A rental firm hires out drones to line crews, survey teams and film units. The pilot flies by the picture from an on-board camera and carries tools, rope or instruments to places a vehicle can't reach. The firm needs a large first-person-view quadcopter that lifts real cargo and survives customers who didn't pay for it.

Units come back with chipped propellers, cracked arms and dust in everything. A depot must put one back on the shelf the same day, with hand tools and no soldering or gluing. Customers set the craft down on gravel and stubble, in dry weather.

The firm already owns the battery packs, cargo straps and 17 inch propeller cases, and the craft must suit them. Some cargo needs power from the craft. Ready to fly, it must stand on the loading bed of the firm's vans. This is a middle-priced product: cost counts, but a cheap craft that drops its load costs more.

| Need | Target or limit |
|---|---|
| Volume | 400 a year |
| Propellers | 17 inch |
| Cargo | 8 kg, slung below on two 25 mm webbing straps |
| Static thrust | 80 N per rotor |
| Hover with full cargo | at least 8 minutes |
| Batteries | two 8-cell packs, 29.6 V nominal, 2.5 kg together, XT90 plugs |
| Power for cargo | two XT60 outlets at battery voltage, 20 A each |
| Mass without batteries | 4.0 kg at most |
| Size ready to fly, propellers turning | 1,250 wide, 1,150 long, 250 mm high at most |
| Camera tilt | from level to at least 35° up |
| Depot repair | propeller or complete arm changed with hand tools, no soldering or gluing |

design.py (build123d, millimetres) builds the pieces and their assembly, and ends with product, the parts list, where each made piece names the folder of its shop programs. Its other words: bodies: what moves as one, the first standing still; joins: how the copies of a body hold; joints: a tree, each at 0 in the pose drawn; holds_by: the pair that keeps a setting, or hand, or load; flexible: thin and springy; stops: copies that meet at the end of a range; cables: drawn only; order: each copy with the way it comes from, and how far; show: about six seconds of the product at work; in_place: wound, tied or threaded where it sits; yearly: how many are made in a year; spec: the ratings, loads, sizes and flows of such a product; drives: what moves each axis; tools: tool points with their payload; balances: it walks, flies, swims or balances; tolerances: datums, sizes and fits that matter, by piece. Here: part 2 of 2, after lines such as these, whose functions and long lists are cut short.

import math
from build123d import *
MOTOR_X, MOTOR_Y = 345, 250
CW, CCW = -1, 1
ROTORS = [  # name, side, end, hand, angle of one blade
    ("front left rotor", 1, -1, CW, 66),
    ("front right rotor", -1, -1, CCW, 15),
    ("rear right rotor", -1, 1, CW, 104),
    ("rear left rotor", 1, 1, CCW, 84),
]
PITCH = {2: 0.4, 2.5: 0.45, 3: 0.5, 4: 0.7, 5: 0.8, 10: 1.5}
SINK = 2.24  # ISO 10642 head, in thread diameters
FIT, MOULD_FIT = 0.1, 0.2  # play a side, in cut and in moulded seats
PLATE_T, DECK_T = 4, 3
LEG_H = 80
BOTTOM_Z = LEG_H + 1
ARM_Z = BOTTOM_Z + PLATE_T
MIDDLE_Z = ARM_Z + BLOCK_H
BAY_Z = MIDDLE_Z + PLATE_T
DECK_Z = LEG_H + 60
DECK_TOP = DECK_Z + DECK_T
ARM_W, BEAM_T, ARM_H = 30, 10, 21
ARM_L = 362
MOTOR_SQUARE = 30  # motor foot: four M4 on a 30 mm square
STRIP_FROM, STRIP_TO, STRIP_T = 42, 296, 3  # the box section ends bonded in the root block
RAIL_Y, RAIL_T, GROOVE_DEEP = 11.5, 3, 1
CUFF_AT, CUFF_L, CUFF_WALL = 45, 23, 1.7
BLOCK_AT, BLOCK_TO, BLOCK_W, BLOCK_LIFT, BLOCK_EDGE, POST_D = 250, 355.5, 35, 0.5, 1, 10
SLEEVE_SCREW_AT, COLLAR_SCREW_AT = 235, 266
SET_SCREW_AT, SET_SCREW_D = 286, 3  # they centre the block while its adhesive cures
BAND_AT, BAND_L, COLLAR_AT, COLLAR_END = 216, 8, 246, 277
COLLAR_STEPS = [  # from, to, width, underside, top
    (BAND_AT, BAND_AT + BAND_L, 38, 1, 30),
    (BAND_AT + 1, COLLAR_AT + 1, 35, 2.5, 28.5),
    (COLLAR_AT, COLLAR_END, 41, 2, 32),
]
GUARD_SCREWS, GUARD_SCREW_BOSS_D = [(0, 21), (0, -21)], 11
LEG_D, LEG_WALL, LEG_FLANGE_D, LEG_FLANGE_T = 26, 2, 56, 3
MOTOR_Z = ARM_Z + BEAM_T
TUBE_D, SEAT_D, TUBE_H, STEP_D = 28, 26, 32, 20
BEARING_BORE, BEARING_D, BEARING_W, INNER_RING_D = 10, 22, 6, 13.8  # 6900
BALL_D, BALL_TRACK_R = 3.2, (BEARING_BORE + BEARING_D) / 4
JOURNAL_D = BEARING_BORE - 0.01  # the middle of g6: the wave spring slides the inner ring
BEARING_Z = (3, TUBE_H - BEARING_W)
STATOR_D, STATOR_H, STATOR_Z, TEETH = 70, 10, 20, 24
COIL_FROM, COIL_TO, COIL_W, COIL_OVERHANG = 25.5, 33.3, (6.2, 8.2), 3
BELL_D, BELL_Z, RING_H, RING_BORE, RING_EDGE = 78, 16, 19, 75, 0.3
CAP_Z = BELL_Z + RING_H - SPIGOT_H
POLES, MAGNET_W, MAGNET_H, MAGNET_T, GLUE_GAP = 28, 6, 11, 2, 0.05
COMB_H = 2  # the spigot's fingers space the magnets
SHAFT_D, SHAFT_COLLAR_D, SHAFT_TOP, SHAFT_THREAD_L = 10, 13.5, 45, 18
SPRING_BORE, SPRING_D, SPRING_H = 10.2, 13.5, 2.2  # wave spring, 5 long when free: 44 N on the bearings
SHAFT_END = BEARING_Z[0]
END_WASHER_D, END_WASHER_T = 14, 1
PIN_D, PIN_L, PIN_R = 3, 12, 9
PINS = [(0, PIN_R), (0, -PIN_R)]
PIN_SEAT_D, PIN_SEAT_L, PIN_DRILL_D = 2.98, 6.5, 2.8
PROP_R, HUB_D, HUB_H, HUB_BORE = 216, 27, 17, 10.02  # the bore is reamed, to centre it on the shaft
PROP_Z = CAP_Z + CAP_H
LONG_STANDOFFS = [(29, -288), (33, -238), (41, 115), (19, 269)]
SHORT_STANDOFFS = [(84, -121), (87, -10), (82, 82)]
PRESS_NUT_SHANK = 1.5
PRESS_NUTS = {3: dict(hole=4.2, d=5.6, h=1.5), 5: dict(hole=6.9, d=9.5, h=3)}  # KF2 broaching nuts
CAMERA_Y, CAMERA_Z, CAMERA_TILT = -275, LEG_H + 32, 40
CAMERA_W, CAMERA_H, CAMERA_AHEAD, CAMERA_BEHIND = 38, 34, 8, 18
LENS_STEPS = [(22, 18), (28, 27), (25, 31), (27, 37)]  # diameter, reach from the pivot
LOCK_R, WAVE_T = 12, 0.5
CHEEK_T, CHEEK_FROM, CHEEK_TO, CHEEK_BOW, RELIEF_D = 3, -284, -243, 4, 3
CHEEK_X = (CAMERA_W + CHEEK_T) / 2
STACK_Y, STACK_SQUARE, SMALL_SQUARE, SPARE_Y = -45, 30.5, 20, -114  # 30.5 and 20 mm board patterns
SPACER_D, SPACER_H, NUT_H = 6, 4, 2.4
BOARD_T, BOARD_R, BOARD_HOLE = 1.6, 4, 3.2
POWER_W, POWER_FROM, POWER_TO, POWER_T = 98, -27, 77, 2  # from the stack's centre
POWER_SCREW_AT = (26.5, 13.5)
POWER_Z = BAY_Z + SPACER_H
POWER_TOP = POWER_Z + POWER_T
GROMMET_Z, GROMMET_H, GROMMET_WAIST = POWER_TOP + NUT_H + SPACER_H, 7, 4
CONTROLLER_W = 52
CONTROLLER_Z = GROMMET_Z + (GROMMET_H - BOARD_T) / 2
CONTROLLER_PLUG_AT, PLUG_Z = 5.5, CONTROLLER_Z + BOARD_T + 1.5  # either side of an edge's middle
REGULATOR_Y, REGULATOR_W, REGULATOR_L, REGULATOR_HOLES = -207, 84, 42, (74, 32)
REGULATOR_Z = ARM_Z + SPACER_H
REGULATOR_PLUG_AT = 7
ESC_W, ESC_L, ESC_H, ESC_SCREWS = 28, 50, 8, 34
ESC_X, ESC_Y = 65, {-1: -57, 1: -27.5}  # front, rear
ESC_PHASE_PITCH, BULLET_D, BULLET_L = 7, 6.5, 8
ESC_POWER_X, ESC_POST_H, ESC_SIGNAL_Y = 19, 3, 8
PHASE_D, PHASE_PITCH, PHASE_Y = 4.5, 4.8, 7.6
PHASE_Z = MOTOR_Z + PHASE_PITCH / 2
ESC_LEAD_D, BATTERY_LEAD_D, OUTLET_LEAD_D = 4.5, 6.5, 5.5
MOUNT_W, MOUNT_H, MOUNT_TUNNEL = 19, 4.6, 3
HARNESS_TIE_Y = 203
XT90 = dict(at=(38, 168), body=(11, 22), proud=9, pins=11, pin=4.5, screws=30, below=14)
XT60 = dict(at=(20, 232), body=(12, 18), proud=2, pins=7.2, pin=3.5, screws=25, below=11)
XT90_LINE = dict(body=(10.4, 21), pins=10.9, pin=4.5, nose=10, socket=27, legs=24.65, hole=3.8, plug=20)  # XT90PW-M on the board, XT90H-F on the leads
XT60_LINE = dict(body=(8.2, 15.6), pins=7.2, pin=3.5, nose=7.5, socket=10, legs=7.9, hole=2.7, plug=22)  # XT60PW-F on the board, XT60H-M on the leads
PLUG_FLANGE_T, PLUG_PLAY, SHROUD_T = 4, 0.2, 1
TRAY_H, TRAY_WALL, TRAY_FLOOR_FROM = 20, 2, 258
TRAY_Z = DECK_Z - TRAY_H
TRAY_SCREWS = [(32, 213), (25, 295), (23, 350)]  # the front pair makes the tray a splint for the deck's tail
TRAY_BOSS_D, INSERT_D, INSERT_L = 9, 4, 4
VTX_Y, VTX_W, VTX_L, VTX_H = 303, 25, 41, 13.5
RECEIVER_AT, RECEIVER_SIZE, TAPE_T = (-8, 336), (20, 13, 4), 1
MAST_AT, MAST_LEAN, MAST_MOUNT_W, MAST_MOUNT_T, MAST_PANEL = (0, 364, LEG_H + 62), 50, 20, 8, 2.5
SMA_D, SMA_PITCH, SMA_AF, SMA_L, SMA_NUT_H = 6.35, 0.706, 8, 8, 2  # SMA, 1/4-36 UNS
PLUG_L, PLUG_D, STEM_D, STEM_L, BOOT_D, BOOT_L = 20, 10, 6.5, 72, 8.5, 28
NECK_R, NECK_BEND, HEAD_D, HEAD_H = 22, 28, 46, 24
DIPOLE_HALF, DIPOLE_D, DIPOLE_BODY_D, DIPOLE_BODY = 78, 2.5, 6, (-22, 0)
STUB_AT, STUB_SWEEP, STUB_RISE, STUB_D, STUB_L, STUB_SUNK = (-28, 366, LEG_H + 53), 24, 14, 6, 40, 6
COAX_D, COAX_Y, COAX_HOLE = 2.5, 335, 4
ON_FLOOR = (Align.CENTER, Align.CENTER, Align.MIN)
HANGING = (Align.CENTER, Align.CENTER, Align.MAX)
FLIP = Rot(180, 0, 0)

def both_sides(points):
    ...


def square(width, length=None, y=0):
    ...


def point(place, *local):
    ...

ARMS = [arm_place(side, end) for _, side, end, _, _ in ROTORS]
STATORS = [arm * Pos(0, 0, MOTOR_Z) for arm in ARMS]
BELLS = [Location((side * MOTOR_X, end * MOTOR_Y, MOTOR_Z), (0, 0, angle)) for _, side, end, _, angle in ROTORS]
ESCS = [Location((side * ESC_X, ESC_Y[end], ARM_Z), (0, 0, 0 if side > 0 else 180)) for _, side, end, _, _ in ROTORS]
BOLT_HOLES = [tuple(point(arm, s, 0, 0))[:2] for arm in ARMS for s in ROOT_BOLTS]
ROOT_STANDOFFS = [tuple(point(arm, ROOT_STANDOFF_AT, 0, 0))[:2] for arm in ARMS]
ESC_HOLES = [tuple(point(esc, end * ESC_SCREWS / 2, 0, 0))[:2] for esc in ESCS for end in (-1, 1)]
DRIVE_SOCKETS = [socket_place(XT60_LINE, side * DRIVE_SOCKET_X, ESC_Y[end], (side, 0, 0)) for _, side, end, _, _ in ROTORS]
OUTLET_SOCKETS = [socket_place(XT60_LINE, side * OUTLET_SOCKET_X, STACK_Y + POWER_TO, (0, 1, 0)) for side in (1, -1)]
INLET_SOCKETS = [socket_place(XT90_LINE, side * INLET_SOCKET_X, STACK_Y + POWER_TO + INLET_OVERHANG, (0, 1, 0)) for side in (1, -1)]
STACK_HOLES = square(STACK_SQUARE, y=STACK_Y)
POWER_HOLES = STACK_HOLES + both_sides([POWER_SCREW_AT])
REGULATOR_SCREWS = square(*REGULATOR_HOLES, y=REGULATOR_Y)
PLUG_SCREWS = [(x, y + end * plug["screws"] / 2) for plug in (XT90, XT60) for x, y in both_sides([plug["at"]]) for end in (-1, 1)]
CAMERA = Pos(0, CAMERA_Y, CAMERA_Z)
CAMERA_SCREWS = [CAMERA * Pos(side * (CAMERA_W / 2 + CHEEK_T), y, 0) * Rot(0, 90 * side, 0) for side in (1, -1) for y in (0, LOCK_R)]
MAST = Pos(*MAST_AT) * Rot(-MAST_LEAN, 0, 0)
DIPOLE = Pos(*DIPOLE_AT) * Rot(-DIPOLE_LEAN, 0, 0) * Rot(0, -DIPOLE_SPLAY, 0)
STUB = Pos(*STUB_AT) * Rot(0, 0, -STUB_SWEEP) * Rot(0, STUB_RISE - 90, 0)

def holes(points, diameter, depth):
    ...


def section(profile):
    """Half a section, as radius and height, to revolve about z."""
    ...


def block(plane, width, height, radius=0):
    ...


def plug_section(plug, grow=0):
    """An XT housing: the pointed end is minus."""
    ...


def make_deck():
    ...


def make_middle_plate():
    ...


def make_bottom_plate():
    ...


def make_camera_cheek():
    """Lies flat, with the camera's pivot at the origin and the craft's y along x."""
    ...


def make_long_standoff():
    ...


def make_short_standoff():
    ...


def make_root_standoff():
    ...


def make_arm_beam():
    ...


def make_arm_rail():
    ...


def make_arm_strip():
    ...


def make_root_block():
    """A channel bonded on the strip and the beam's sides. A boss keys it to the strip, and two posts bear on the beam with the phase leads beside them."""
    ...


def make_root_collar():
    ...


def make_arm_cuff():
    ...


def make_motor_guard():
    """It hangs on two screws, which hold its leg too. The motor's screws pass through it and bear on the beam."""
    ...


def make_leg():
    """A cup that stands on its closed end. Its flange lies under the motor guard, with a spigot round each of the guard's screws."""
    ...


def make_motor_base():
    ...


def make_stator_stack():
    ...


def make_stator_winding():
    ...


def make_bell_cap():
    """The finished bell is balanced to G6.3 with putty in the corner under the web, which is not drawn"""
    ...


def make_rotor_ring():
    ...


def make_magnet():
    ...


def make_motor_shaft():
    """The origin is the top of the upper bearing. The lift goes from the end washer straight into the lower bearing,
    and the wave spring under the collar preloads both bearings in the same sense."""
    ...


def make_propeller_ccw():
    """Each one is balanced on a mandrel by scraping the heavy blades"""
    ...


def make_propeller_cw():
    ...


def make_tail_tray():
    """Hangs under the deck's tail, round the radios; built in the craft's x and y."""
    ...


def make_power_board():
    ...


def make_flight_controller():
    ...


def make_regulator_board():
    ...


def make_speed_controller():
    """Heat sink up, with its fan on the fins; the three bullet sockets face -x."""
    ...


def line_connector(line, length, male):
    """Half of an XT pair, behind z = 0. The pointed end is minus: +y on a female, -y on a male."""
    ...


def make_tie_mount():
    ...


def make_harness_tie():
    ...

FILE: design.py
def panel_plug(plug, male):
    """The origin is the flange's face, under the deck."""
    top = DECK_T + plug["proud"]
    pins = [(0, end * plug["pins"] / 2) for end in (-1, 1)]
    with BuildPart() as body:
        extrude(Pos(0, 0, 4 - plug["below"]) * plug_section(plug), top + plug["below"] - 4)
        with BuildSketch():
            SlotOverall(plug["screws"] + 8, plug["body"][0] + 2, rotation=90)
        extrude(amount=-PLUG_FLANGE_T)
        if male:
            extrude(Pos(0, 0, 1) * plug_section(plug, -1), top, mode=Mode.SUBTRACT)
        with Locations(*pins):
            Cylinder(plug["pin"] / 2, top - male, align=ON_FLOOR, mode=Mode.ADD if male else Mode.SUBTRACT)
            Cylinder(plug["pin"] / 2 + 1, plug["below"], align=HANGING)
        with Locations(*[(0, end * plug["screws"] / 2) for end in (-1, 1)]):
            Cylinder(1.25, PLUG_FLANGE_T, align=HANGING, mode=Mode.SUBTRACT)
    return body.part


def make_battery_plug():
    return panel_plug(XT90, True)


def make_payload_socket():
    return panel_plug(XT60, False)


def make_camera():
    with BuildPart() as camera:
        extrude(block(Plane.XZ.offset(CAMERA_AHEAD), CAMERA_W, CAMERA_H, 4), -CAMERA_AHEAD - CAMERA_BEHIND)
        start = CAMERA_AHEAD
        for diameter, reach in LENS_STEPS:
            with Locations(Plane.XZ.offset(start)):
                Cylinder(diameter / 2, reach - start, align=ON_FLOOR)
            start = reach
        chamfer(camera.edges().group_by(Axis.Y)[0], 1)
        with Locations(Plane.XZ.offset(start)):
            Cone(8, 10, 2, align=HANGING, mode=Mode.SUBTRACT)
        with Locations(*[Plane(origin=(side * CAMERA_W / 2, y, 0), z_dir=(side, 0, 0)) for side in (-1, 1) for y in (0, LOCK_R)]):
            Cylinder(1.5, 6.5, align=HANGING, mode=Mode.SUBTRACT)
    return camera.part


def make_lens():
    with BuildPart() as lens:
        with BuildSketch(Plane.XZ):
            with BuildLine():
                Polyline((0, 1.8), (0, 0), (8, 0))
                RadiusArc((8, 0), (0, 1.8), -19)
            make_face()
        revolve()
    return lens.part


def make_video_transmitter():
    with BuildPart() as vtx:
        extrude(block(Plane.XY, VTX_W, VTX_L, 2), VTX_H)
        with Locations((0, 0, VTX_H)):
            with GridLocations(3.5, 0, 6, 1):
                Box(1.8, VTX_L, 4, align=HANGING, mode=Mode.SUBTRACT)
            Cylinder(9.5, 4, align=HANGING, mode=Mode.SUBTRACT)
            Cylinder(5, 4, align=HANGING)  # its fan's hub
        holes(square(SMALL_SQUARE), 2, 5.5)
    return vtx.part


def make_receiver():
    with BuildPart() as receiver:
        extrude(block(Plane.XY, *RECEIVER_SIZE[:2], 1), TAPE_T + RECEIVER_SIZE[2])
    return receiver.part


def hexagon(across, z, height):
    with BuildPart() as prism:
        with BuildSketch(Plane.XY.offset(z)):
            RegularPolygon(across / 2, 6, major_radius=False)
        extrude(amount=height)
    return prism.part


def make_sma_bulkhead():
    body = hexagon(SMA_AF, -MAST_PANEL - 3, 3)
    with BuildPart() as jack:
        add(body)
        revolve(section([(0, -MAST_MOUNT_T), (2, -MAST_MOUNT_T), (2, -MAST_PANEL - 1), (SMA_D / 2, -MAST_PANEL - 1), (SMA_D / 2, SMA_L), (0, SMA_L)]))
    return jack.part


def make_sma_nut():
    body = hexagon(SMA_AF, 0, SMA_NUT_H)
    with BuildPart() as nut:
        add(body)
        holes([(0, 0)], SMA_D, SMA_NUT_H)
    return nut.part


def make_antenna_plug():
    body = hexagon(PLUG_D, 0, 9)
    with BuildPart() as plug:
        add(body)
        Cylinder(PLUG_D / 2, PLUG_L, align=ON_FLOOR)
        holes([(0, 0)], SMA_D, SMA_L - SMA_NUT_H - 1)
    return plug.part


def make_video_antenna():
    with BuildPart() as antenna:
        with BuildLine(Plane.YZ) as path:
            stem = Line((0, 0), (0, STEM_L))
            neck = JernArc((0, STEM_L), (0, 1), NECK_R, NECK_BEND)
        with BuildSketch():
            Circle(STEM_D / 2)
        sweep(path=path.line)
        Cylinder(BOOT_D / 2, BOOT_L, align=ON_FLOOR)
        with Locations(Plane(origin=path.line @ 1, z_dir=path.line % 1)):
            Cylinder(BOOT_D / 2 + 0.5, 4, align=ON_FLOOR)
            with Locations((0, 0, 4)):
                Cylinder(HEAD_D / 2, HEAD_H, align=ON_FLOOR)
        fillet(antenna.edges().filter_by(GeomType.CIRCLE).group_by(SortBy.RADIUS)[-1], 3)
    return antenna.part


def make_dipole_antenna():
    with BuildPart() as dipole:
        Cylinder(DIPOLE_D / 2, 2 * DIPOLE_HALF)
        with Locations((0, 0, DIPOLE_BODY[0])):
            Cylinder(DIPOLE_BODY_D / 2, DIPOLE_BODY[1] - DIPOLE_BODY[0], align=ON_FLOOR)
        Cylinder(DIPOLE_D / 2 + 0.6, 0.8 * DIPOLE_HALF, align=HANGING)
    return dipole.part


def make_stub_antenna():
    with BuildPart() as stub:
        Cylinder(STUB_D / 2, STUB_L + STUB_SUNK, align=ON_FLOOR)
        fillet(stub.edges().group_by(Axis.Z)[-1], 2)
    return stub.part


# ---------------------------------------------------------------- standard parts
def turned(profile):
    with BuildPart() as part:
        revolve(section(profile))
    return part.part


def sleeve(bore, outside, length):
    return turned([(bore / 2, 0), (outside / 2, 0), (outside / 2, length), (bore / 2, length)])


def screw(d, length, head, across, deep):
    top = head[-1][1]
    socket = hexagon(across, top - deep, deep)
    with BuildPart() as part:
        revolve(section([(0, -length), (0.39 * d, -length), (d / 2, 0.11 * d - length), *head, (0, top)]))
        add(socket, mode=Mode.SUBTRACT)
    return part.part


def button_screw(d, length):  # ISO 7380
    r, h, across = {2.5: (2.35, 1.4, 1.5), 3: (2.85, 1.65, 2), 4: (3.8, 2.2, 2.5)}[d]
    return screw(d, length, [(d / 2, 0), (r, 0), (r, 0.15 * h), (0.9 * r, 0.4 * h), (0.7 * r, 0.75 * h), (0.43 * r, h)], across, 0.6 * h)


def sunk_screw(d, length):  # ISO 10642
    return screw(d, length, [(d / 2, (1 - SINK) * d / 2), (SINK * d / 2, 0)], {3: 2, 4: 2.5, 5: 3}[d], 0.4 * d)


def cap_screw(d, length):  # ISO 4762
    return screw(d, length, [(d / 2, 0), (0.95 * d, 0), (0.95 * d, d)], 0.75 * d, d / 2)


def set_screw(d, length):  # ISO 4026
    return screw(d, length, [(d / 2, 0)], d / 2, 0.4 * d)


def nut(d, across, height, rounds=()):
    body = hexagon(across, 0, height)
    with BuildPart() as part:
        add(body)
        for profile in rounds:
            revolve(section(profile))
        holes([(0, 0)], d, 2 * height)
    return part.part


def make_propeller_nut():  # DIN 6926 M10
    return nut(SHAFT_D, 15, 9.6, [[(0, 0), (10.9, 0), (10.9, 1.5), (7, 3.4), (0, 3.4)], [(0, 9), (7.3, 9), (7.3, 12), (6.2, 13.5), (0, 13.5)]])


def make_grommet():
    lip, r, waist = (GROMMET_H - BOARD_T) / 2, SPACER_D / 2, GROMMET_WAIST / 2
    return turned([(1.5, 0), (r, 0), (r, lip), (waist, lip), (waist, lip + BOARD_T), (r, lip + BOARD_T), (r, GROMMET_H), (1.5, GROMMET_H)])


def press_nut(d):
    size = PRESS_NUTS[d]
    shank, body = size["hole"] / 2, size["d"] / 2  # the knurl cuts its own seat and is drawn at the hole's size
    return turned([(d / 2, -PRESS_NUT_SHANK), (shank, -PRESS_NUT_SHANK), (shank, 0), (body, 0), (body, size["h"]), (d / 2, size["h"])])


def make_drive_pin():
    r = PIN_D / 2
    return turned([(0, 0), (r - 0.3, 0), (r, 0.3), (r, PIN_L - 0.3), (r - 0.3, PIN_L), (0, PIN_L)])


def make_bearing_outer_ring():
    """With its shields, and its row of balls as one ring"""
    r, shield, gap, top = BEARING_D / 2, 9.3, INNER_RING_D / 2 + 0.1, BEARING_W
    with BuildPart() as ring:
        revolve(section([(gap, 0.3), (shield, 0.3), (shield, 0), (r, 0), (r, top), (shield, top), (shield, top - 0.3), (gap, top - 0.3)]))
        with Locations((0, 0, BEARING_W / 2)):
            Torus(BALL_TRACK_R, BALL_D / 2)
    return ring.part


def make_bearing_inner_ring():
    with BuildPart() as ring:
        Cylinder(INNER_RING_D / 2, BEARING_W, align=ON_FLOOR)
        holes([(0, 0)], BEARING_BORE, BEARING_W)
        with Locations((0, 0, BEARING_W / 2)):
            Torus(BALL_TRACK_R, BALL_D / 2 + 0.04, mode=Mode.SUBTRACT)
    return ring.part


def at(points, z, turn=Location()):
    return [Pos(x, y, z) * turn for x, y in points]


if __name__ == "__main__":
    beam, rail, strip, cuff, collar, root_block, guard = (make_arm_beam(), make_arm_rail(), make_arm_strip(), make_arm_cuff(),
                                                          make_root_collar(), make_root_block(), make_motor_guard())
    base, stack, winding, cap, ring, magnet, shaft = (make_motor_base(), make_stator_stack(), make_stator_winding(), make_bell_cap(),
                                                      make_rotor_ring(), make_magnet(), make_motor_shaft())
    outer_ring, inner_ring = make_bearing_outer_ring(), make_bearing_inner_ring()
    wave_spring, end_washer, pin, propeller_nut = sleeve(SPRING_BORE, SPRING_D, SPRING_H), sleeve(4.3, END_WASHER_D, END_WASHER_T), make_drive_pin(), make_propeller_nut()
    propeller = {CW: make_propeller_cw(), CCW: make_propeller_ccw()}
    long_standoff, short_standoff, root_standoff, cheek, leg = make_long_standoff(), make_short_standoff(), make_root_standoff(), make_camera_cheek(), make_leg()
    root_nut, strip_nut = press_nut(5), press_nut(3)
    esc, battery_plug, payload_socket = make_speed_controller(), make_battery_plug(), make_payload_socket()
    lead_socket, lead_plug = line_connector(XT60_LINE, XT60_LINE["socket"], False), line_connector(XT60_LINE, XT60_LINE["plug"], True)
    inlet_socket, inlet_plug = line_connector(XT90_LINE, XT90_LINE["socket"], True), line_connector(XT90_LINE, XT90_LINE["plug"], False)
    spacer, grommet, insert = sleeve(BOARD_HOLE, SPACER_D, SPACER_H), make_grommet(), turned([(1.5, 0), (2, 0), (2, -INSERT_L), (1.5, -INSERT_L)])
    tapped_spacer, stack_nut, lock_nut = nut(3, 5.5, SPACER_H), nut(3, 5.5, NUT_H), nut(3, 5.5, NUT_H, [[(0, 2), (2.6, 2), (2.6, 3.4), (2.2, 4), (0, 4)]])
    root_bolt, foot_screw, esc_screw, regulator_screw = sunk_screw(5, 35), sunk_screw(4, 12), sunk_screw(3, 8), sunk_screw(3, 14)
    motor_screw, guard_screw, deck_screw, short_screw = button_screw(4, 16), button_screw(3, 16), button_screw(4, 10), button_screw(4, 8)
    stack_screw, small_screw, plug_screw, vtx_screw, grub = button_screw(3, 30), button_screw(3, 8), button_screw(2.5, 6), cap_screw(2, 6), set_screw(SET_SCREW_D, 3)
    board_screw, wave_washer, upright = button_screw(3, 14), sleeve(3.2, 7, WAVE_T), Location(Plane.YZ)
    assembly = Compound(children=[
        Pos(0, 0, BOTTOM_Z) * make_bottom_plate(),  # Bottom plate-1
        Pos(0, 0, MIDDLE_Z) * make_middle_plate(),  # Middle plate-1
        Pos(0, 0, DECK_Z) * make_deck(),  # Deck-1
        *[place * long_standoff for place in at(both_sides(LONG_STANDOFFS), ARM_Z)],  # Long standoff
        *[place * short_standoff for place in at(both_sides(SHORT_STANDOFFS), BAY_Z)],  # Short standoff
        *[place * root_standoff for place in at(ROOT_STANDOFFS, ARM_Z)],  # Root standoff
        *[place * foot_screw for place in at(both_sides(LONG_STANDOFFS) + ROOT_STANDOFFS, BOTTOM_Z, FLIP) + at(both_sides(SHORT_STANDOFFS), MIDDLE_Z, FLIP)],  # Standoff screw
        *[place * deck_screw for place in at(ROOT_STANDOFFS, BAY_Z)],  # Plate screw
        *[place * deck_screw for place in at(both_sides(LONG_STANDOFFS + SHORT_STANDOFFS), DECK_TOP)],  # Deck screw
        *[place * root_bolt for place in at(BOLT_HOLES, BOTTOM_Z, FLIP)],  # Root bolt
        *[place * root_nut for place in at(BOLT_HOLES, BAY_Z)],  # Press nut
        *[arm * Pos(0, 0, ARM_Z) * beam for arm in ARMS],  # Arm beam
        *[arm * Pos(STRIP_FROM, side * RAIL_Y + RAIL_T / 2, MOTOR_Z - GROOVE_DEEP) * Rot(90, 0, 0) * rail for arm in ARMS for side in (1, -1)],  # Arm rail
        *[arm * Pos(STRIP_FROM, 0, ARM_Z + ARM_H - STRIP_T) * strip for arm in ARMS],  # Arm strip
        *[arm * Pos(CUFF_AT, 0, ARM_Z + ARM_H / 2 + MOULD_FIT) * cuff for arm in ARMS],  # Arm cuff
        *[arm * Pos(BAND_AT, 0, LEG_H) * collar for arm in ARMS],  # Root collar
        *[arm * Pos(BLOCK_AT, 0, ARM_Z) * root_block for arm in ARMS],  # Root block
        *[arm * Pos(SLEEVE_SCREW_AT, 0, ARM_Z + ARM_H - STRIP_T) * FLIP * strip_nut for arm in ARMS],  # Strip nut
        *[arm * Pos(SLEEVE_SCREW_AT, 0, LEG_H + COLLAR_STEPS[1][4]) * small_screw for arm in ARMS],  # Sleeve screw
        *[arm * Pos(COLLAR_SCREW_AT, 0, LEG_H + COLLAR_STEPS[-1][4]) * short_screw for arm in ARMS],  # Collar screw
        *[arm * Pos(SET_SCREW_AT, side * (ARM_W / 2 + SET_SCREW_D), ARM_Z + BEAM_T / 2) * Rot(-90 * side, 0, 0) * grub for arm in ARMS for side in (1, -1)],  # Set screw
        *[arm * Pos(0, 0, LEG_H) * guard for arm in ARMS],  # Motor guard
        *[arm * Pos(0, 0, LEG_H) * leg for arm in ARMS],  # Leg
        *[arm * place * guard_screw for arm in ARMS for place in at(GUARD_SCREWS, LEG_H - LEG_FLANGE_T, FLIP)],  # Guard screw
        *[arm * place * motor_screw for arm in ARMS for place in at(square(MOTOR_SQUARE), ARM_Z, FLIP)],  # Motor screw
        *[place * base for place in STATORS],  # Motor base
        *[place * Pos(0, 0, STATOR_Z) * stack for place in STATORS],  # Stator stack
        *[place * Pos(0, 0, STATOR_Z) * winding for place in STATORS],  # Stator winding
        *[place * Pos(0, 0, z) * outer_ring for place in STATORS for z in BEARING_Z],  # Bearing outer ring
        *[place * Pos(0, 0, z) * inner_ring for place in BELLS for z in BEARING_Z],  # Bearing inner ring
        *[place * Pos(0, 0, TUBE_H) * shaft for place in BELLS],  # Motor shaft
        *[place * Pos(0, 0, CAP_Z) * cap for place in BELLS],  # Bell cap
        *[place * Pos(0, 0, BELL_Z) * ring for place in BELLS],  # Rotor ring
        *[place * Location((0, 0, CAP_Z + COMB_H - MAGNET_H), (0, 0, 360 * k / POLES)) * magnet for place in BELLS for k in range(POLES)],  # Magnet
        *[place * Pos(x, y, PROP_Z - PIN_SEAT_L) * pin for place in BELLS for x, y in PINS],  # Drive pin
        *[place * Pos(0, 0, TUBE_H) * wave_spring for place in BELLS],  # Wave spring
        *[place * Pos(0, 0, SHAFT_END - END_WASHER_T) * end_washer for place in BELLS],  # End washer
        *[place * Pos(0, 0, SHAFT_END - END_WASHER_T) * FLIP * short_screw for place in BELLS],  # End screw
        *[place * Pos(0, 0, PROP_Z) * propeller[CW] for place in BELLS[0::2]],  # Propeller CW
        *[place * Pos(0, 0, PROP_Z) * propeller[CCW] for place in BELLS[1::2]],  # Propeller CCW
        *[place * Pos(0, 0, PROP_Z + HUB_H) * propeller_nut for place in BELLS],  # Propeller nut
        *[place * esc for place in ESCS],  # Speed controller
        *[place * esc_screw for place in at(ESC_HOLES, BOTTOM_Z, FLIP)],  # Controller screw
        Pos(0, STACK_Y, POWER_Z) * make_power_board(),  # Power board-1
        Pos(0, STACK_Y, CONTROLLER_Z) * make_flight_controller(),  # Flight controller-1
        Pos(0, REGULATOR_Y, REGULATOR_Z) * make_regulator_board(),  # Regulator board-1
        *[place * stack_screw for place in at(STACK_HOLES, MIDDLE_Z, FLIP)],  # Stack screw
        *[place * board_screw for place in at(both_sides([POWER_SCREW_AT]), MIDDLE_Z, FLIP)],  # Board screw
        *[place * regulator_screw for place in at(REGULATOR_SCREWS, BOTTOM_Z, FLIP)],  # Regulator screw
        *[place * spacer for place in at(STACK_HOLES, GROMMET_Z - SPACER_H) + at(REGULATOR_SCREWS, ARM_Z)],  # Spacer
        *[place * tapped_spacer for place in at(POWER_HOLES, BAY_Z)],  # Tapped spacer
        *[place * stack_nut for place in at(POWER_HOLES, POWER_TOP)],  # Stack nut
        *[place * grommet for place in at(STACK_HOLES, GROMMET_Z)],  # Grommet
        *[place * lock_nut for place in at(STACK_HOLES, GROMMET_Z + GROMMET_H) + at(REGULATOR_SCREWS, REGULATOR_Z + BOARD_T)],  # Lock nut
        *[place * lead_socket for place in DRIVE_SOCKETS + OUTLET_SOCKETS],  # Lead socket
        *[place * FLIP * lead_plug for place in DRIVE_SOCKETS + OUTLET_SOCKETS],  # Lead plug
        *[place * inlet_socket for place in INLET_SOCKETS],  # Inlet socket
        *[place * FLIP * inlet_plug for place in INLET_SOCKETS],  # Inlet plug
        Pos(0, HARNESS_TIE_Y, DECK_Z) * FLIP * make_tie_mount(),  # Tie mount-1
        Pos(0, HARNESS_TIE_Y, DECK_Z - MOUNT_TUNNEL) * FLIP * make_harness_tie(),  # Harness tie-1
        *[place * battery_plug for place in at(both_sides([XT90["at"]]), DECK_Z)],  # Battery plug
        *[place * payload_socket for place in at(both_sides([XT60["at"]]), DECK_Z)],  # Payload socket
        *[place * plug_screw for place in at(PLUG_SCREWS, DECK_TOP)],  # Plug screw
        *[CAMERA * Pos(side * CHEEK_X - CHEEK_T / 2, 0, 0) * upright * cheek for side in (1, -1)],  # Camera cheek
        CAMERA * make_camera(),  # Camera-1
        CAMERA * Location(Plane.XZ.offset(LENS_STEPS[-1][1] - 2)) * make_lens(),  # Lens-1
        *[place * wave_washer for place in CAMERA_SCREWS],  # Wave washer
        *[place * Pos(0, 0, WAVE_T) * small_screw for place in CAMERA_SCREWS],  # Camera screw
        Pos(0, 0, TRAY_Z) * make_tail_tray(),  # Tail tray-1
        *[place * insert for place in at(both_sides(TRAY_SCREWS), DECK_Z)],  # Insert
        *[place * small_screw for place in at(both_sides(TRAY_SCREWS), DECK_TOP)],  # Tray screw
        Pos(0, VTX_Y, TRAY_Z + TRAY_WALL) * make_video_transmitter(),  # Video transmitter-1
        *[place * vtx_screw for place in at(square(SMALL_SQUARE, y=VTX_Y), TRAY_Z, FLIP)],  # Transmitter screw
        Pos(*RECEIVER_AT, TRAY_Z + TRAY_WALL) * make_receiver(),  # Receiver-1
        MAST * make_sma_bulkhead(),  # SMA bulkhead-1
        MAST * make_sma_nut(),  # SMA nut-1
        MAST * Pos(0, 0, SMA_NUT_H + 1) * make_antenna_plug(),  # Antenna plug-1
        MAST * Pos(0, 0, SMA_NUT_H + 1 + PLUG_L) * make_video_antenna(),  # Video antenna-1
        DIPOLE * make_dipole_antenna(),  # Dipole antenna-1
        STUB * Pos(0, 0, -STUB_SUNK) * make_stub_antenna(),  # Stub antenna-1
    ])


# ---------------------------------------------------------------- the product
def copies(name, first, last=None):
    return [f"{name}-{n}" for n in range(first, (last or first) + 1)]


def share(name, n, each=1):
    """The copies of a piece that belong to arm or side n."""
    return copies(name, each * (n - 1) + 1, each * n)


def propeller_of(n):
    return f"Propeller {'CW' if n % 2 else 'CCW'}-{(n + 1) // 2}"


def way(place, *local):
    return list(point(place, *local) - place.position)


def tapped(d, start, end, male=False, pitch=None):
    return {"male": male, "d": d, "pitch": pitch or PITCH[d], "from": list(start), "to": list(end)}


def cable(d, colour, *corners, start="frame"):
    """A cable along straight runs between the corners, with bends of 3.4 diameters' radius."""
    corners, radius = [Vector(c) for c in corners], 3.4 * d
    runs = [(b - a).normalized() for a, b in zip(corners, corners[1:])]
    through = [(corners[0], runs[0])]
    for corner, before, after in zip(corners[1:], runs, runs[1:]):
        half = math.radians(before.get_angle(after)) / 2
        reach = max(radius * math.tan(half), 1.5)
        through.append((corner - before * reach, before))
        if half > 0.3:
            through.append((corner + (after - before).normalized() * radius * (1 / math.cos(half) - 1), (before + after).normalized()))
        through.append((corner + after * reach, after))
    through.append((corners[-1], runs[-1]))
    through = [p for p, q in zip(through, through[1:]) if (p[0] - q[0]).length > 0.8 or p is through[0]] + through[-1:]
    return {"d": d, "finish": colour + " rubber", "through": [["frame" if k else start, list(p), list(w)] for k, (p, w) in enumerate(through)]}


def phase_leads(n):
    """Side by side through the arm, round the root block's posts, and in a loop to the speed controller."""
    _, side, end, _, _ = ROTORS[n]
    arm, inward, leads = ARMS[n], side * end, []  # inward: the arm's side that faces the other arm's root
    coil_r, socket_z = (COIL_FROM + COIL_TO) / 2, ARM_Z + ESC_H / 2
    lanes = [(PHASE_Y, PHASE_Y), (PHASE_PITCH - PHASE_Y, -PHASE_Y), (-PHASE_Y, -PHASE_Y - PHASE_PITCH)]  # between the rails, beside the posts
    along = Vector(way(arm, 1, 0, 0))
    for k, ((duct, lane), loop_x) in enumerate(zip(lanes, LOOP_X[end])):
        y0, leaves = (1 - k) * PHASE_PITCH, STRIP_TO + 6 - 2 * k
        run = [(coil_r, y0, MOTOR_Z + STATOR_Z - 1), (coil_r, y0, PHASE_Z), (BAND_AT, y0, PHASE_Z), (COLLAR_SCREW_AT, duct, PHASE_Z)]
        run += [(leaves, duct, PHASE_Z), (leaves + 9, lane, PHASE_Z)] if duct != lane else []
        run = [point(arm, s, inward * y, z) for s, y, z in run]
        corner = run[-1] + along * (side * loop_x - run[-1].X) / along.X
        socket = Vector(side * (ESC_X - ESC_L / 2 - BULLET_L), ESC_Y[end] - end * (k - 1) * ESC_PHASE_PITCH, socket_z)
        leads.append(cable(PHASE_D, "black", *run, corner, (side * loop_x, socket.Y, socket_z), socket))
    return leads


def drive_leads(n):
    """From a speed controller up through its air way to its plug."""
    leads = []
    for pole, colour in ((1, "black"), (-1, "red")):
        plug = point(DRIVE_SOCKETS[n], 0, pole * XT60_LINE["pins"] / 2, XT60_LINE["plug"])
        post = point(ESCS[n], ESC_POWER_X, -pole * XT60_LINE["pins"] / 2, ESC_H + ESC_POST_H)
        leads.append(cable(ESC_LEAD_D, colour, post, (post.X, post.Y, plug.Z), plug))
    return leads


def battery_leads(n):
    """From the deck's plugs to the power board's sockets, in loops that let the deck be tipped up to unplug them."""
    side = (1, -1)[n]

    def lead(d, colour, socket, line, pole, panel, pin, *loop):
        plug = point(socket, 0, pole * line["pins"] / 2, line["plug"])
        x, y = side * panel["at"][0], panel["at"][1] + pin * panel["pins"] / 2
        return cable(d, colour, plug, (plug.X, loop[0], plug.Z), *[(side * a, b, LEG_H + c) for a, b, c in loop[1:]], (x, y, LEG_H + loop[-1][2]), (x, y, DECK_Z - panel["below"]))
    return [lead(BATTERY_LEAD_D, "black", INLET_SOCKETS[n], XT90_LINE, -1, XT90, 1, 76, (10, 106, 18), (12, 140, 18)),
            lead(BATTERY_LEAD_D, "red", INLET_SOCKETS[n], XT90_LINE, 1, XT90, -1, 96, (24, 126, 23)),
            lead(OUTLET_LEAD_D, "black", OUTLET_SOCKETS[n], XT60_LINE, 1, XT60, -1, 70, (26, 98, 10), (20, 140, 10)),
            lead(OUTLET_LEAD_D, "red", OUTLET_SOCKETS[n], XT60_LINE, -1, XT60, 1, 90, (33, 126, 14), (64, 188, 22), (62, 228, 24))]


def signal_lead(n):
    _, side, end, _, _ = ROTORS[n]
    socket, y = point(ESCS[n], ESC_POWER_X - 3, ESC_SIGNAL_Y, ESC_H), STACK_Y - CONTROLLER_PLUG_AT + end
    return cable(1.6, "white", socket, (socket.X, socket.Y, PLUG_Z), (side * 40, y, PLUG_Z), (side * CONTROLLER_W / 2, y, PLUG_Z))


def tail_run(x):
    """From the flight controller to the tail, with a sag that lets the deck be tipped up."""
    return [(x, CONTROLLER_BACK, PLUG_Z), (x, 110, PLUG_Z), (x, 150, LEG_H + 26), (x, 185, PLUG_Z), (x, 240, PLUG_Z)]


LOOP_X = {-1: (15, 8.4, 3.2), 1: (16.5, 9.5, 4)}  # where the phase leads pass over the belly window: front, rear
REGULATOR_PLUG_Z = REGULATOR_Z + BOARD_T + 2
CONTROLLER_FRONT, CONTROLLER_BACK, REGULATOR_BACK = STACK_Y - CONTROLLER_W / 2, STACK_Y + CONTROLLER_W / 2, REGULATOR_Y + REGULATOR_L / 2
RADIO_Z = TRAY_Z + TRAY_WALL + TAPE_T + RECEIVER_SIZE[2] / 2
UP, DOWN, ARM_NUMBERS = [0, 0, 1], [0, 0, -1], (1, 2, 3, 4)


def put(names, source=UP, travel=70, **more):
    return {"put": [names] if isinstance(names, str) else names, "from": source, "travel": travel, **more}

def arm_steps(n):
    arm, one = ARMS[n - 1], lambda name: f"{name}-{n}"
    root, (lower, upper) = way(arm, 1, 0, 0), zip(share("Bearing outer ring", n, 2), share("Bearing inner ring", n, 2))
    return [
        {"group": f"bell {n}", "steps": [
            {"put": [one("Bell cap")]}, put(one("Motor shaft"), DOWN), put(share("Drive pin", n, 2)), put(one("Rotor ring"), DOWN), put(share("Magnet", n, POLES), DOWN)]},
        {"group": f"motor {n}", "steps": [
            {"put": [one("Motor base")]}, put([one("Stator stack"), one("Stator winding")]), put(list(lower), DOWN), put(list(upper)),
            put(one("Wave spring")), put(f"@bell {n}"), put(one("End washer"), DOWN), put(one("End screw"), DOWN)]},
        {"group": f"strip {n}", "steps": [{"put": [one("Arm strip")]}, put(one("Strip nut"), DOWN)]},
        {"group": f"arm {n}", "steps": [
            {"put": [one("Arm beam")]}, put(share("Arm rail", n, 2)), put(f"@strip {n}"), put(one("Arm cuff"), root, ARM_L), put(one("Root collar"), root, 160),
            put(one("Root block"), aside={one("Root collar"): way(arm, BLOCK_AT - COLLAR_END - 5, 0, 0)}), put([one("Collar screw"), one("Sleeve screw")]),
            *[put(name, way(arm, 0, side, 0), 20) for name, side in zip(share("Set screw", n, 2), (1, -1))],
            put(f"@motor {n}"), put(share("Motor screw", n, 4), DOWN), put(one("Motor guard"), DOWN), put(one("Leg"), DOWN), put(share("Guard screw", n, 2), DOWN)]},
    ]


LAMINATE = {"material": "phenolic laminate", "finish": "#202022 plastic"}
ANODISED = {"material": "aluminium 6061-T6", "finish": "black anodised"}
NYLON = {"material": "PA6-GF30", "finish": "#1e1e20 plastic"}
BLACK = {"finish": "blackened steel"}
STATOR = "wound stator 7010, 24 slots, 0.2 mm sheet, 400 rpm/V, 100 A, with 12 AWG leads and 4 mm bullet plugs"
BEARING = "ball bearing 6900-2Z/C3, 10 x 22 x 6, shielded"  # the seat takes up some of the C3 clearance
FPV_CAMERA = "FPV camera 38 mm, 1800 lines, 12 V 1.5 W"
ANTENNA = "5.8 GHz circular antenna, 130 mm, SMA plug"

product = {
    "name": "17 inch FPV quadcopter",
    "yearly": 400,
    "balances": True,
    "pieces": {
        "Bottom plate": {"folder": "bottom_plate", **LAMINATE},
        "Middle plate": {"folder": "middle_plate", **LAMINATE},
        "Deck": {"folder": "deck", **LAMINATE, "finish": "#2c2c2e plastic"},
        "Camera cheek": {"folder": "camera_cheek", **LAMINATE},
        "Arm beam": {"folder": "arm_beam", **LAMINATE},
        "Arm rail": {"folder": "arm_rail", **LAMINATE},
        "Arm strip": {"folder": "arm_strip", **LAMINATE},
        "Long standoff": {"folder": "long_standoff", **ANODISED},
        "Short standoff": {"folder": "short_standoff", **ANODISED},
        "Root standoff": {"folder": "root_standoff", **ANODISED},
        "Root block": {"folder": "root_block", **ANODISED},
        "Motor base": {"folder": "motor_base", **ANODISED},
        "Bell cap": {"folder": "bell_cap", **ANODISED},
        "Rotor ring": {"folder": "rotor_ring", "material": "mild steel S235", "finish": "black paint"},
        "Motor shaft": {"folder": "motor_shaft", "material": "stainless steel 420", "finish": "stainless steel"},
        "Arm cuff": {"folder": "arm_cuff", **NYLON},
        "Root collar": {"folder": "root_collar", **NYLON},
        "Motor guard": {"folder": "motor_guard", **NYLON},
        "Leg": {"folder": "leg", **NYLON},
        "Propeller CW": {"folder": "propeller_cw", **NYLON, "finish": "#2c2c2e plastic"},
        "Propeller CCW": {"folder": "propeller_ccw", **NYLON, "finish": "#2c2c2e plastic"},
        "Tail tray": {"folder": "tail_tray", "material": "PA12", "finish": "#242426 plastic"},
        "Power board": {"folder": "power_board", "material": "FR4", "finish": "black plastic"},
        "Flight controller": {"folder": "flight_controller", "material": "FR4", "finish": "black plastic"},
        "Regulator board": {"folder": "regulator_board", "material": "FR4", "finish": "black plastic"},
        "Stator stack": {"bought": STATOR, "material": "electrical steel M270-35A", "finish": "#2a2f2a paint", "grams": 112},  # NO20 sheet
        "Stator winding": {"bought": STATOR, "material": "copper", "finish": "#9a3418 paint", "grams": 59},
        "Magnet": {"bought": "arc magnet NdFeB N45SH, 6 x 11 x 2", "material": "steel", "finish": "nickel", "grams": 1},
        "Bearing outer ring": {"bought": BEARING, "material": "steel"},
        "Bearing inner ring": {"bought": BEARING, "material": "steel"},
        "Drive pin": {"bought": "ISO2338 3x12"},
        "Wave spring": {"bought": "crest-to-crest wave spring for a 10 mm shaft, free length 5, 44 N at 2.2", "material": "stainless spring steel 301",
                        "finish": "stainless steel", "grams": 0.4},
        "End washer": {"bought": "washer 4.3 x 14 x 1, stainless", "material": "stainless steel 304", "grams": 1.1},
        "End screw": {"bought": "ISO7380 M4x8"},
        "Propeller nut": {"bought": "flanged lock nut DIN 6926 M10", "material": "steel", **BLACK, "grams": 12, "threads": [tapped(10, (0, 0, 0), (0, 0, 13.5))]},
        "Standoff screw": {"bought": "ISO10642 M4x12", **BLACK},
        "Deck screw": {"bought": "ISO7380 M4x10", **BLACK},
        "Root bolt": {"bought": "ISO10642 M5x35", **BLACK},
        **{name: {"bought": f"knurled broaching nut KF2-M{d}, for laminate", "material": "steel", "finish": "zinc steel", "grams": grams,
                  "threads": [tapped(d, (0, 0, -PRESS_NUT_SHANK), (0, 0, PRESS_NUTS[d]["h"]))]} for name, d, grams in (("Press nut", 5, 1.4), ("Strip nut", 3, 0.3))},
        "Plate screw": {"bought": "ISO7380 M4x10", **BLACK},
        "Sleeve screw": {"bought": "ISO7380 M3x8", **BLACK},
        "Guard screw": {"bought": "ISO7380 M3x16", **BLACK},
        "Collar screw": {"bought": "ISO7380 M4x8", **BLACK},
        "Set screw": {"bought": "ISO4026 M3x3"},
        "Motor screw": {"bought": "ISO7380 M4x16", **BLACK},
        "Controller screw": {"bought": "ISO10642 M3x8", **BLACK},
        "Regulator screw": {"bought": "ISO10642 M3x14", **BLACK},
        "Stack screw": {"bought": "ISO7380 M3x30"},
        "Board screw": {"bought": "ISO7380 M3x14"},
        "Stack nut": {"bought": "ISO4032 M3"},
        "Lock nut": {"bought": "ISO10511 M3"},
        "Plug screw": {"bought": "ISO7380 M2.5x6", **BLACK},
        "Camera screw": {"bought": "ISO7380 M3x8"},
        "Wave washer": {"bought": "light wave spring washer 3.2 x 7, free height 1.2, 60 N at 0.5", "material": "spring steel", **BLACK, "grams": 0.05},
        "Tray screw": {"bought": "ISO7380 M3x8", **BLACK},
        "Transmitter screw": {"bought": "ISO4762 M2x6", **BLACK},
        "Insert": {"bought": "INSERT M3x4"},
        "Spacer": {"bought": "nylon spacer 6 x 3.2 x 4", "material": "PA6", "finish": "black plastic", "grams": 0.1},
        "Tapped spacer": {"bought": "hexagon spacer M3 x 4, tapped through", "material": "brass", "finish": "nickel", "grams": 0.7, "threads": [tapped(3, (0, 0, 0), (0, 0, SPACER_H))]},
        "Grommet": {"bought": "damping grommet M3 for a 4 mm hole", "material": "silicone", "finish": "yellow rubber", "grams": 0.15},
        "Harness tie": {"bought": "cable tie 3.6 x 140", "material": "PA6", "finish": "black plastic", "grams": 0.5, "flexible": True},
        "Tie mount": {"bought": "self-adhesive cable tie mount 19 x 19", "material": "PA6", "finish": "black plastic", "grams": 0.8},
        "Speed controller": {"bought": "multirotor speed controller 100 A, 120 A peak, 8 cells, with telemetry, heat sink, self-powered fan and bullet sockets",
                             "material": "aluminium", "finish": "#1a1a1c paint", "grams": 36,
                             "threads": [tapped(3, (end * ESC_SCREWS / 2, 0, 0), (end * ESC_SCREWS / 2, 0, 6)) for end in (-1, 1)]},
        **{name: {"bought": bought, "material": "PA6", "finish": "#dcb84a plastic", "grams": grams}
           for name, bought, grams in (("Lead socket", "XT60PW-F board socket, 60 A, 100 A peak", 3.6), ("Lead plug", "XT60H-M cable plug, 60 A, 100 A peak", 3.8),
                                       ("Inlet socket", "XT90PW-M board socket, 90 A, 180 A peak", 8), ("Inlet plug", "XT90H-F cable plug, 90 A, 180 A peak", 7.5))},
        **{name: {"bought": bought, "material": "PA6", "finish": finish, "grams": grams,
                  "threads": [tapped(2.5, (0, end * plug["screws"] / 2, 0), (0, end * plug["screws"] / 2, -PLUG_FLANGE_T)) for end in (-1, 1)]}
           for name, bought, finish, grams, plug in (("Battery plug", "XT90 panel plug with M2.5 nuts, 90 A, 180 A peak", "#f09a1a plastic", 11, XT90),
                                                     ("Payload socket", "XT60 panel socket with M2.5 nuts, 60 A", "#dcb84a plastic", 6, XT60))},
        "Camera": {"bought": FPV_CAMERA, "material": "aluminium", "finish": "#1a1a1c paint", "grams": 38,
                   "threads": [tapped(3, (side * CAMERA_W / 2, y, 0), (side * (CAMERA_W / 2 - 6.5), y, 0)) for side in (1, -1) for y in (0, LOCK_R)]},
        "Lens": {"bought": FPV_CAMERA, "material": "glass", "finish": "#30343c plastic", "grams": 2},
        "Video transmitter": {"bought": "video transmitter 5.8 GHz 3 W with fan, 12 V 12 W", "material": "aluminium", "finish": "aluminium", "grams": 19,
                              "threads": [tapped(2, (x, y, 0), (x, y, 5.5)) for x, y in square(SMALL_SQUARE)]},
        "Receiver": {"bought": "radio receiver 915 MHz and 2.4 GHz, 5 V 0.5 W, on foam tape", "material": "FR4", "finish": "black plastic", "grams": 2},
        "SMA bulkhead": {"bought": "SMA bulkhead jack of a coaxial lead", "material": "brass", "finish": "gold", "grams": 3,
                         "threads": [tapped(SMA_D, (0, 0, -MAST_PANEL), (0, 0, SMA_L), True, SMA_PITCH)]},
        "SMA nut": {"bought": "SMA nut 1/4-36", "material": "brass", "finish": "gold", "grams": 0.5, "threads": [tapped(SMA_D, (0, 0, 0), (0, 0, SMA_NUT_H), pitch=SMA_PITCH)]},
        "Antenna plug": {"bought": ANTENNA, "material": "brass", "finish": "gold", "grams": 6,
                         "threads": [tapped(SMA_D, (0, 0, 0), (0, 0, SMA_L - SMA_NUT_H - 1), pitch=SMA_PITCH)]},
        "Video antenna": {"bought": ANTENNA, "material": "PC", "finish": "#1c1c1e plastic", "grams": 20},
        "Dipole antenna": {"bought": "dipole antenna 915 MHz", "material": "PVC", "finish": "#1c1c1e plastic", "grams": 4},
        "Stub antenna": {"bought": "sleeve antenna 2.4 GHz", "material": "PVC", "finish": "#1c1c1e plastic", "grams": 2},
    },
    "bodies": {
        "frame": ["Bottom plate-1"],
        **{ROTORS[n - 1][0]: [propeller_of(n), *share("Magnet", n, POLES), *share("Drive pin", n, 2), *share("Bearing inner ring", n, 2),
                              *[f"{name}-{n}" for name in ("Motor shaft", "Bell cap", "Rotor ring", "Wave spring", "End washer", "End screw", "Propeller nut")]]
           for n in ARM_NUMBERS},
        "camera": ["Camera-1", "Lens-1", *copies("Camera screw", 1, 4), *copies("Wave washer", 1, 4)],
    },
    # Every screw that goes into metal and has no lock nut or washer takes medium threadlocker, which is not listed
    "joins": [
        *[join for n in ARM_NUMBERS for join in [
            *[[rail, f"{name}-{n}", "glue"] for rail in share("Arm rail", n, 2) for name in ("Arm beam", "Arm strip")],
            [f"Arm cuff-{n}", f"Arm beam-{n}", "glue"],
            *[[f"Root block-{n}", f"{name}-{n}", "glue"] for name in ("Arm beam", "Arm strip")],
            [f"Strip nut-{n}", f"Arm strip-{n}", "press"],
            [f"Stator stack-{n}", f"Motor base-{n}", "glue"],
            [f"Motor shaft-{n}", f"Bell cap-{n}", "press"],
            [f"Rotor ring-{n}", f"Bell cap-{n}", "glue"],
            *[[name, f"Motor base-{n}", "press"] for name in share("Bearing outer ring", n, 2)],  # with retaining compound
            *[[name, f"Bell cap-{n}", "press"] for name in share("Drive pin", n, 2)],
            *[[name, f"Rotor ring-{n}", "glue"] for name in share("Magnet", n, POLES)]]],
        *[[name, "Middle plate-1", "press"] for name in copies("Press nut", 1, 8)],
        *[[name, "Tail tray-1", "press"] for name in copies("Insert", 1, 6)],  # knurled and melted in
        *[join for kind, count in (("Lead", 6), ("Inlet", 2)) for n in range(1, count + 1)
          for join in ([f"{kind} socket-{n}", "Power board-1", "solder"], [f"{kind} plug-{n}", f"{kind} socket-{n}", "press"])],
        *[[name, "Tail tray-1", "glue"] for name in ("Dipole antenna-1", "Stub antenna-1")],
        ["Harness tie-1", "Tie mount-1", "tie"],
        # these stick by foam tape
        ["Receiver-1", "Tail tray-1", "glue"], ["Tie mount-1", "Deck-1", "glue"],
    ],
    "joints": [
        *[{"name": name, "type": "hinge", "on": "frame", "moves": name, "at": [side * MOTOR_X, end * MOTOR_Y, MOTOR_Z + TUBE_H / 2], "axis": [0, 0, hand]}
          for name, side, end, hand, _ in ROTORS],
        {"name": "camera tilt", "type": "hinge", "on": "frame", "moves": "camera", "at": [0, CAMERA_Y, CAMERA_Z], "axis": [-1, 0, 0],
         "range": [0, CAMERA_TILT], "holds_by": ["Camera screw-2", "Camera cheek-1"]},
    ],
    "stops": [{"joint": "camera tilt", "at": angle, "between": ["Camera screw-2", "Camera cheek-1"]} for angle in (0, CAMERA_TILT)],
    # 400 rpm/V is 0.024 N m/A: 1.1 N m at 46 A, 2.2 N m at 95 A. Hovering at 15.5 kg asks 38 N a rotor: 6,000 rpm and 0.8 N m.
    # Full thrust, 80 N, asks 8,800 rpm and 1.7 N m: 72 A and 25.6 V, of the 27 V that the packs give under that load. The rest speeds the rotor up.
    "drives": [{"joint": ROTORS[n - 1][0], "by": [f"Stator stack-{n}", f"Rotor ring-{n}"], "rated": 1.1, "peak": 2.2, "speed": 52800} for n in ARM_NUMBERS],
    "tools": [{"on": "Bottom plate-1", "at": [0, 0, BOTTOM_Z], "payload_kg": 8}],  # cargo hangs on two straps in the bottom plate's strap slots
    # Battery rail: 29.6 V (33.6 V full) from two equally charged 8-cell packs with anti-spark XT90-S plugs, which the pilot straps on the deck.
    #   Two pairs of 8 AWG leads plug into the power board: 178 A continuous and 320 A at full thrust, half through each. The board carries
    #   960 uF of polymer capacitors (37 A of ripple) and feeds the XT60 payload sockets (10 AWG, 22 A and a 30 A, 58 V fuse each), the regulator
    #   board (1 A, fused at 2 A) and the four speed controllers (12 AWG, plugged; 33 A each at rated torque, 68 A at full thrust). These have
    #   neither a fuse nor a low-voltage cut-off, as one lost drive would drop the craft: the flight controller warns the pilot instead.
    # Motors: three 12 AWG phase leads each, inside the arm, with bullet plugs that are reached through the belly window. The speed controller
    #   takes DShot from the flight controller by a twisted pair and answers on it with current, voltage and temperature. It feeds its own fan
    #   (10 W lost at rated torque, 40 K of rise), brakes electrically and reads the back-EMF, so there is no brake or encoder to wire.
    # 12 V rail, 1.2 A, fused at 1.5 A, and 5 V rail, 1 A, behind a diode that keeps USB out: from the regulator board by one harness to the flight
    #   controller, which passes 12 V to the camera and the video transmitter, 5 V to the receiver, and makes 3.3 V, 0.3 A, for its own chips.
    # Stop: the radio's arming switch cuts all four drives, and pulling the battery plugs isolates them. On loss of signal or an empty battery
    #   the flight controller levels the craft, lands it by the barometer and then disarms.
    "cables": [
        *[lead for n in range(4) for lead in phase_leads(n)],
        *[lead for n in range(4) for lead in drive_leads(n)],
        *[lead for n in range(2) for lead in battery_leads(n)],
        *[signal_lead(n) for n in range(4)],
        cable(2.5, "red", (0, STACK_Y + POWER_FROM, POWER_TOP + 2), (0, -142, POWER_TOP + 2), (REGULATOR_PLUG_AT, -168, REGULATOR_PLUG_Z),
              (REGULATOR_PLUG_AT, REGULATOR_BACK, REGULATOR_PLUG_Z)),
        cable(3, "red", (-REGULATOR_PLUG_AT, REGULATOR_BACK, REGULATOR_PLUG_Z), (-REGULATOR_PLUG_AT, -170, REGULATOR_PLUG_Z),
              (-CONTROLLER_PLUG_AT, -135, PLUG_Z), (-CONTROLLER_PLUG_AT, CONTROLLER_FRONT, PLUG_Z)),
        cable(2.2, "red", (0, CAMERA_Y + CAMERA_BEHIND, CAMERA_Z + 8), (0, -238, CAMERA_Z + 8), (40, -222, LEG_H + 22), (42, -185, LEG_H + 22), (CONTROLLER_PLUG_AT, -140, PLUG_Z),
              (CONTROLLER_PLUG_AT, CONTROLLER_FRONT, PLUG_Z), start="camera"),
        cable(2.5, "black", *tail_run(CONTROLLER_PLUG_AT), (CONTROLLER_PLUG_AT, 265, RADIO_Z + 1),
              (CONTROLLER_PLUG_AT, VTX_Y - VTX_L / 2, RADIO_Z + 1)),
        *[cable(0.9, colour, *tail_run(dx - CONTROLLER_PLUG_AT), (dx - 7, 266, RADIO_Z), (dx - 15.5, 280, RADIO_Z),
                (dx - 15.5, RECEIVER_AT[1] - RECEIVER_SIZE[1] / 2, RADIO_Z)) for dx, colour in ((1.5, "red"), (0.5, "black"), (-0.5, "white"), (-1.5, "yellow"))],
        cable(2, "black", (0, VTX_Y + VTX_L / 2, LEG_H + 50), point(MAST, 0, 0, -12 / math.cos(math.radians(MAST_LEAN))), point(MAST, 0, 0, -MAST_MOUNT_T)),
        cable(COAX_D, "black", point(DIPOLE, DIPOLE_BODY_D / 2, 0, DIPOLE_BODY[0] + 2), (54, COAX_Y, RADIO_Z), (RECEIVER_AT[0] + RECEIVER_SIZE[0] / 2, COAX_Y, RADIO_Z)),
        cable(1.1, "black", point(STUB, 0, 0, -STUB_SUNK), point(STUB, 0, 0, -16), (-13, 350, RADIO_Z), (-13, RECEIVER_AT[1] + RECEIVER_SIZE[1] / 2, RADIO_Z)),
    ],
    "order": [
        *[step for n in ARM_NUMBERS for step in arm_steps(n)],
        {"group": "power", "steps": [{"put": ["Power board-1"]}, put(copies("Lead socket", 1, 6) + copies("Inlet socket", 1, 2))]},
        {"group": "middle", "steps": [
            {"put": ["Middle plate-1"]}, put(copies("Press nut", 1, 8)), put(copies("Short standoff", 1, 6)), put(copies("Standoff screw", 13, 18), DOWN),
            put(copies("Stack screw", 1, 4) + copies("Board screw", 1, 2), DOWN), put(copies("Tapped spacer", 1, 6)), put("@power"), put(copies("Stack nut", 1, 6))]},
        {"group": "controller", "steps": [{"put": ["Flight controller-1"]}, put(copies("Grommet", 1, 4))]},
        {"group": "nose", "steps": [
            {"put": ["Camera-1", "Lens-1"]},
            *[put(share(name, n, each), [side, 0, 0]) for n, side in ((1, 1), (2, -1)) for name, each in (("Camera cheek", 1), ("Wave washer", 2), ("Camera screw", 2))]]},
        {"group": "tail", "steps": [
            {"put": ["Tail tray-1"]}, put(copies("Insert", 1, 6)),
            {"put": ["SMA bulkhead-1"], "path": [way(MAST, 0, 0, -18), [0, -20, 0], [0, 0, 40]]}, put("SMA nut-1", way(MAST, 0, 0, 1)),
            put("Video transmitter-1"), put(copies("Transmitter screw", 1, 4), DOWN), put("Receiver-1"), put("Stub antenna-1", way(STUB, 0, 0, 1)),
            put("Dipole antenna-1", way(DIPOLE, 0, 0, -1), 100)]},  # from below: its lead leaves the body's side, under the lug
        {"group": "deck", "steps": [
            {"put": ["Deck-1"]}, put(copies("Battery plug", 1, 2) + copies("Payload socket", 1, 2), DOWN), put(copies("Plug screw", 1, 8)),
            put("Tie mount-1", DOWN), {"put": ["Harness tie-1"], "in_place": "tied"}, put("@tail", DOWN), put(copies("Tray screw", 1, 6))]},
        {"put": ["Bottom plate-1"]},
        put(copies("Speed controller", 1, 4)), put(copies("Controller screw", 1, 8), DOWN),
        put(copies("Regulator screw", 1, 4), DOWN), put(copies("Spacer", 5, 8)), put("Regulator board-1"), put(copies("Lock nut", 5, 8)),
        put(copies("Long standoff", 1, 8) + copies("Root standoff", 1, 4)), put(copies("Standoff screw", 1, 12), DOWN),
        put("@middle"), put(copies("Plate screw", 1, 4)),
        # each arm slides in between the plates until its fork stops on the standoff, and is bolted before the next
        *[step for n in ARM_NUMBERS for step in (put(f"@arm {n}", way(ARMS[n - 1], -1, 0, 0), 120), put(share("Root bolt", n, 2), DOWN))],
        *[put(f"Lead plug-{n}", way(place, 0, 0, 1), 10) for n, place in enumerate(DRIVE_SOCKETS + OUTLET_SOCKETS, 1)], put(copies("Inlet plug", 1, 2), [0, 1, 0], 12),
        put(copies("Spacer", 1, 4)), put("@controller"), put(copies("Lock nut", 1, 4)),
        put("@nose"), put("@deck"), put(copies("Deck screw", 1, 14)),
        put(["Antenna plug-1", "Video antenna-1"], way(MAST, 0, 0, 1)),
        put([propeller_of(n) for n in ARM_NUMBERS]), put(copies("Propeller nut", 1, 4)),
    ],
    "show": [
        {"move": {"camera tilt": 25}, "seconds": 1},
        {"move": {name: 720 for name, *_ in ROTORS}, "seconds": 1.5},
        {"move": {name: 3600 for name, *_ in ROTORS}, "seconds": 3, "steady": True},
        {"move": {"camera tilt": 0}, "seconds": 0.8},
    ],
    "tolerances": {"Motor shaft": {"features": [{"at": [JOURNAL_D / 2, 0, -BEARING_W / 2], "size": "js6", "ra": 0.4}]}},
    "spec": {
        "grams": 4000,
        "volts": 29.6,
        "mates": [["Motor base-1", f"holes {MOTOR_SQUARE}"], ["Middle plate-1", f"holes {STACK_SQUARE}"]],
        "loads": [{"on": f"Motor base-{n}", "newtons": 80, "way": UP} for n in ARM_NUMBERS],
    },
}
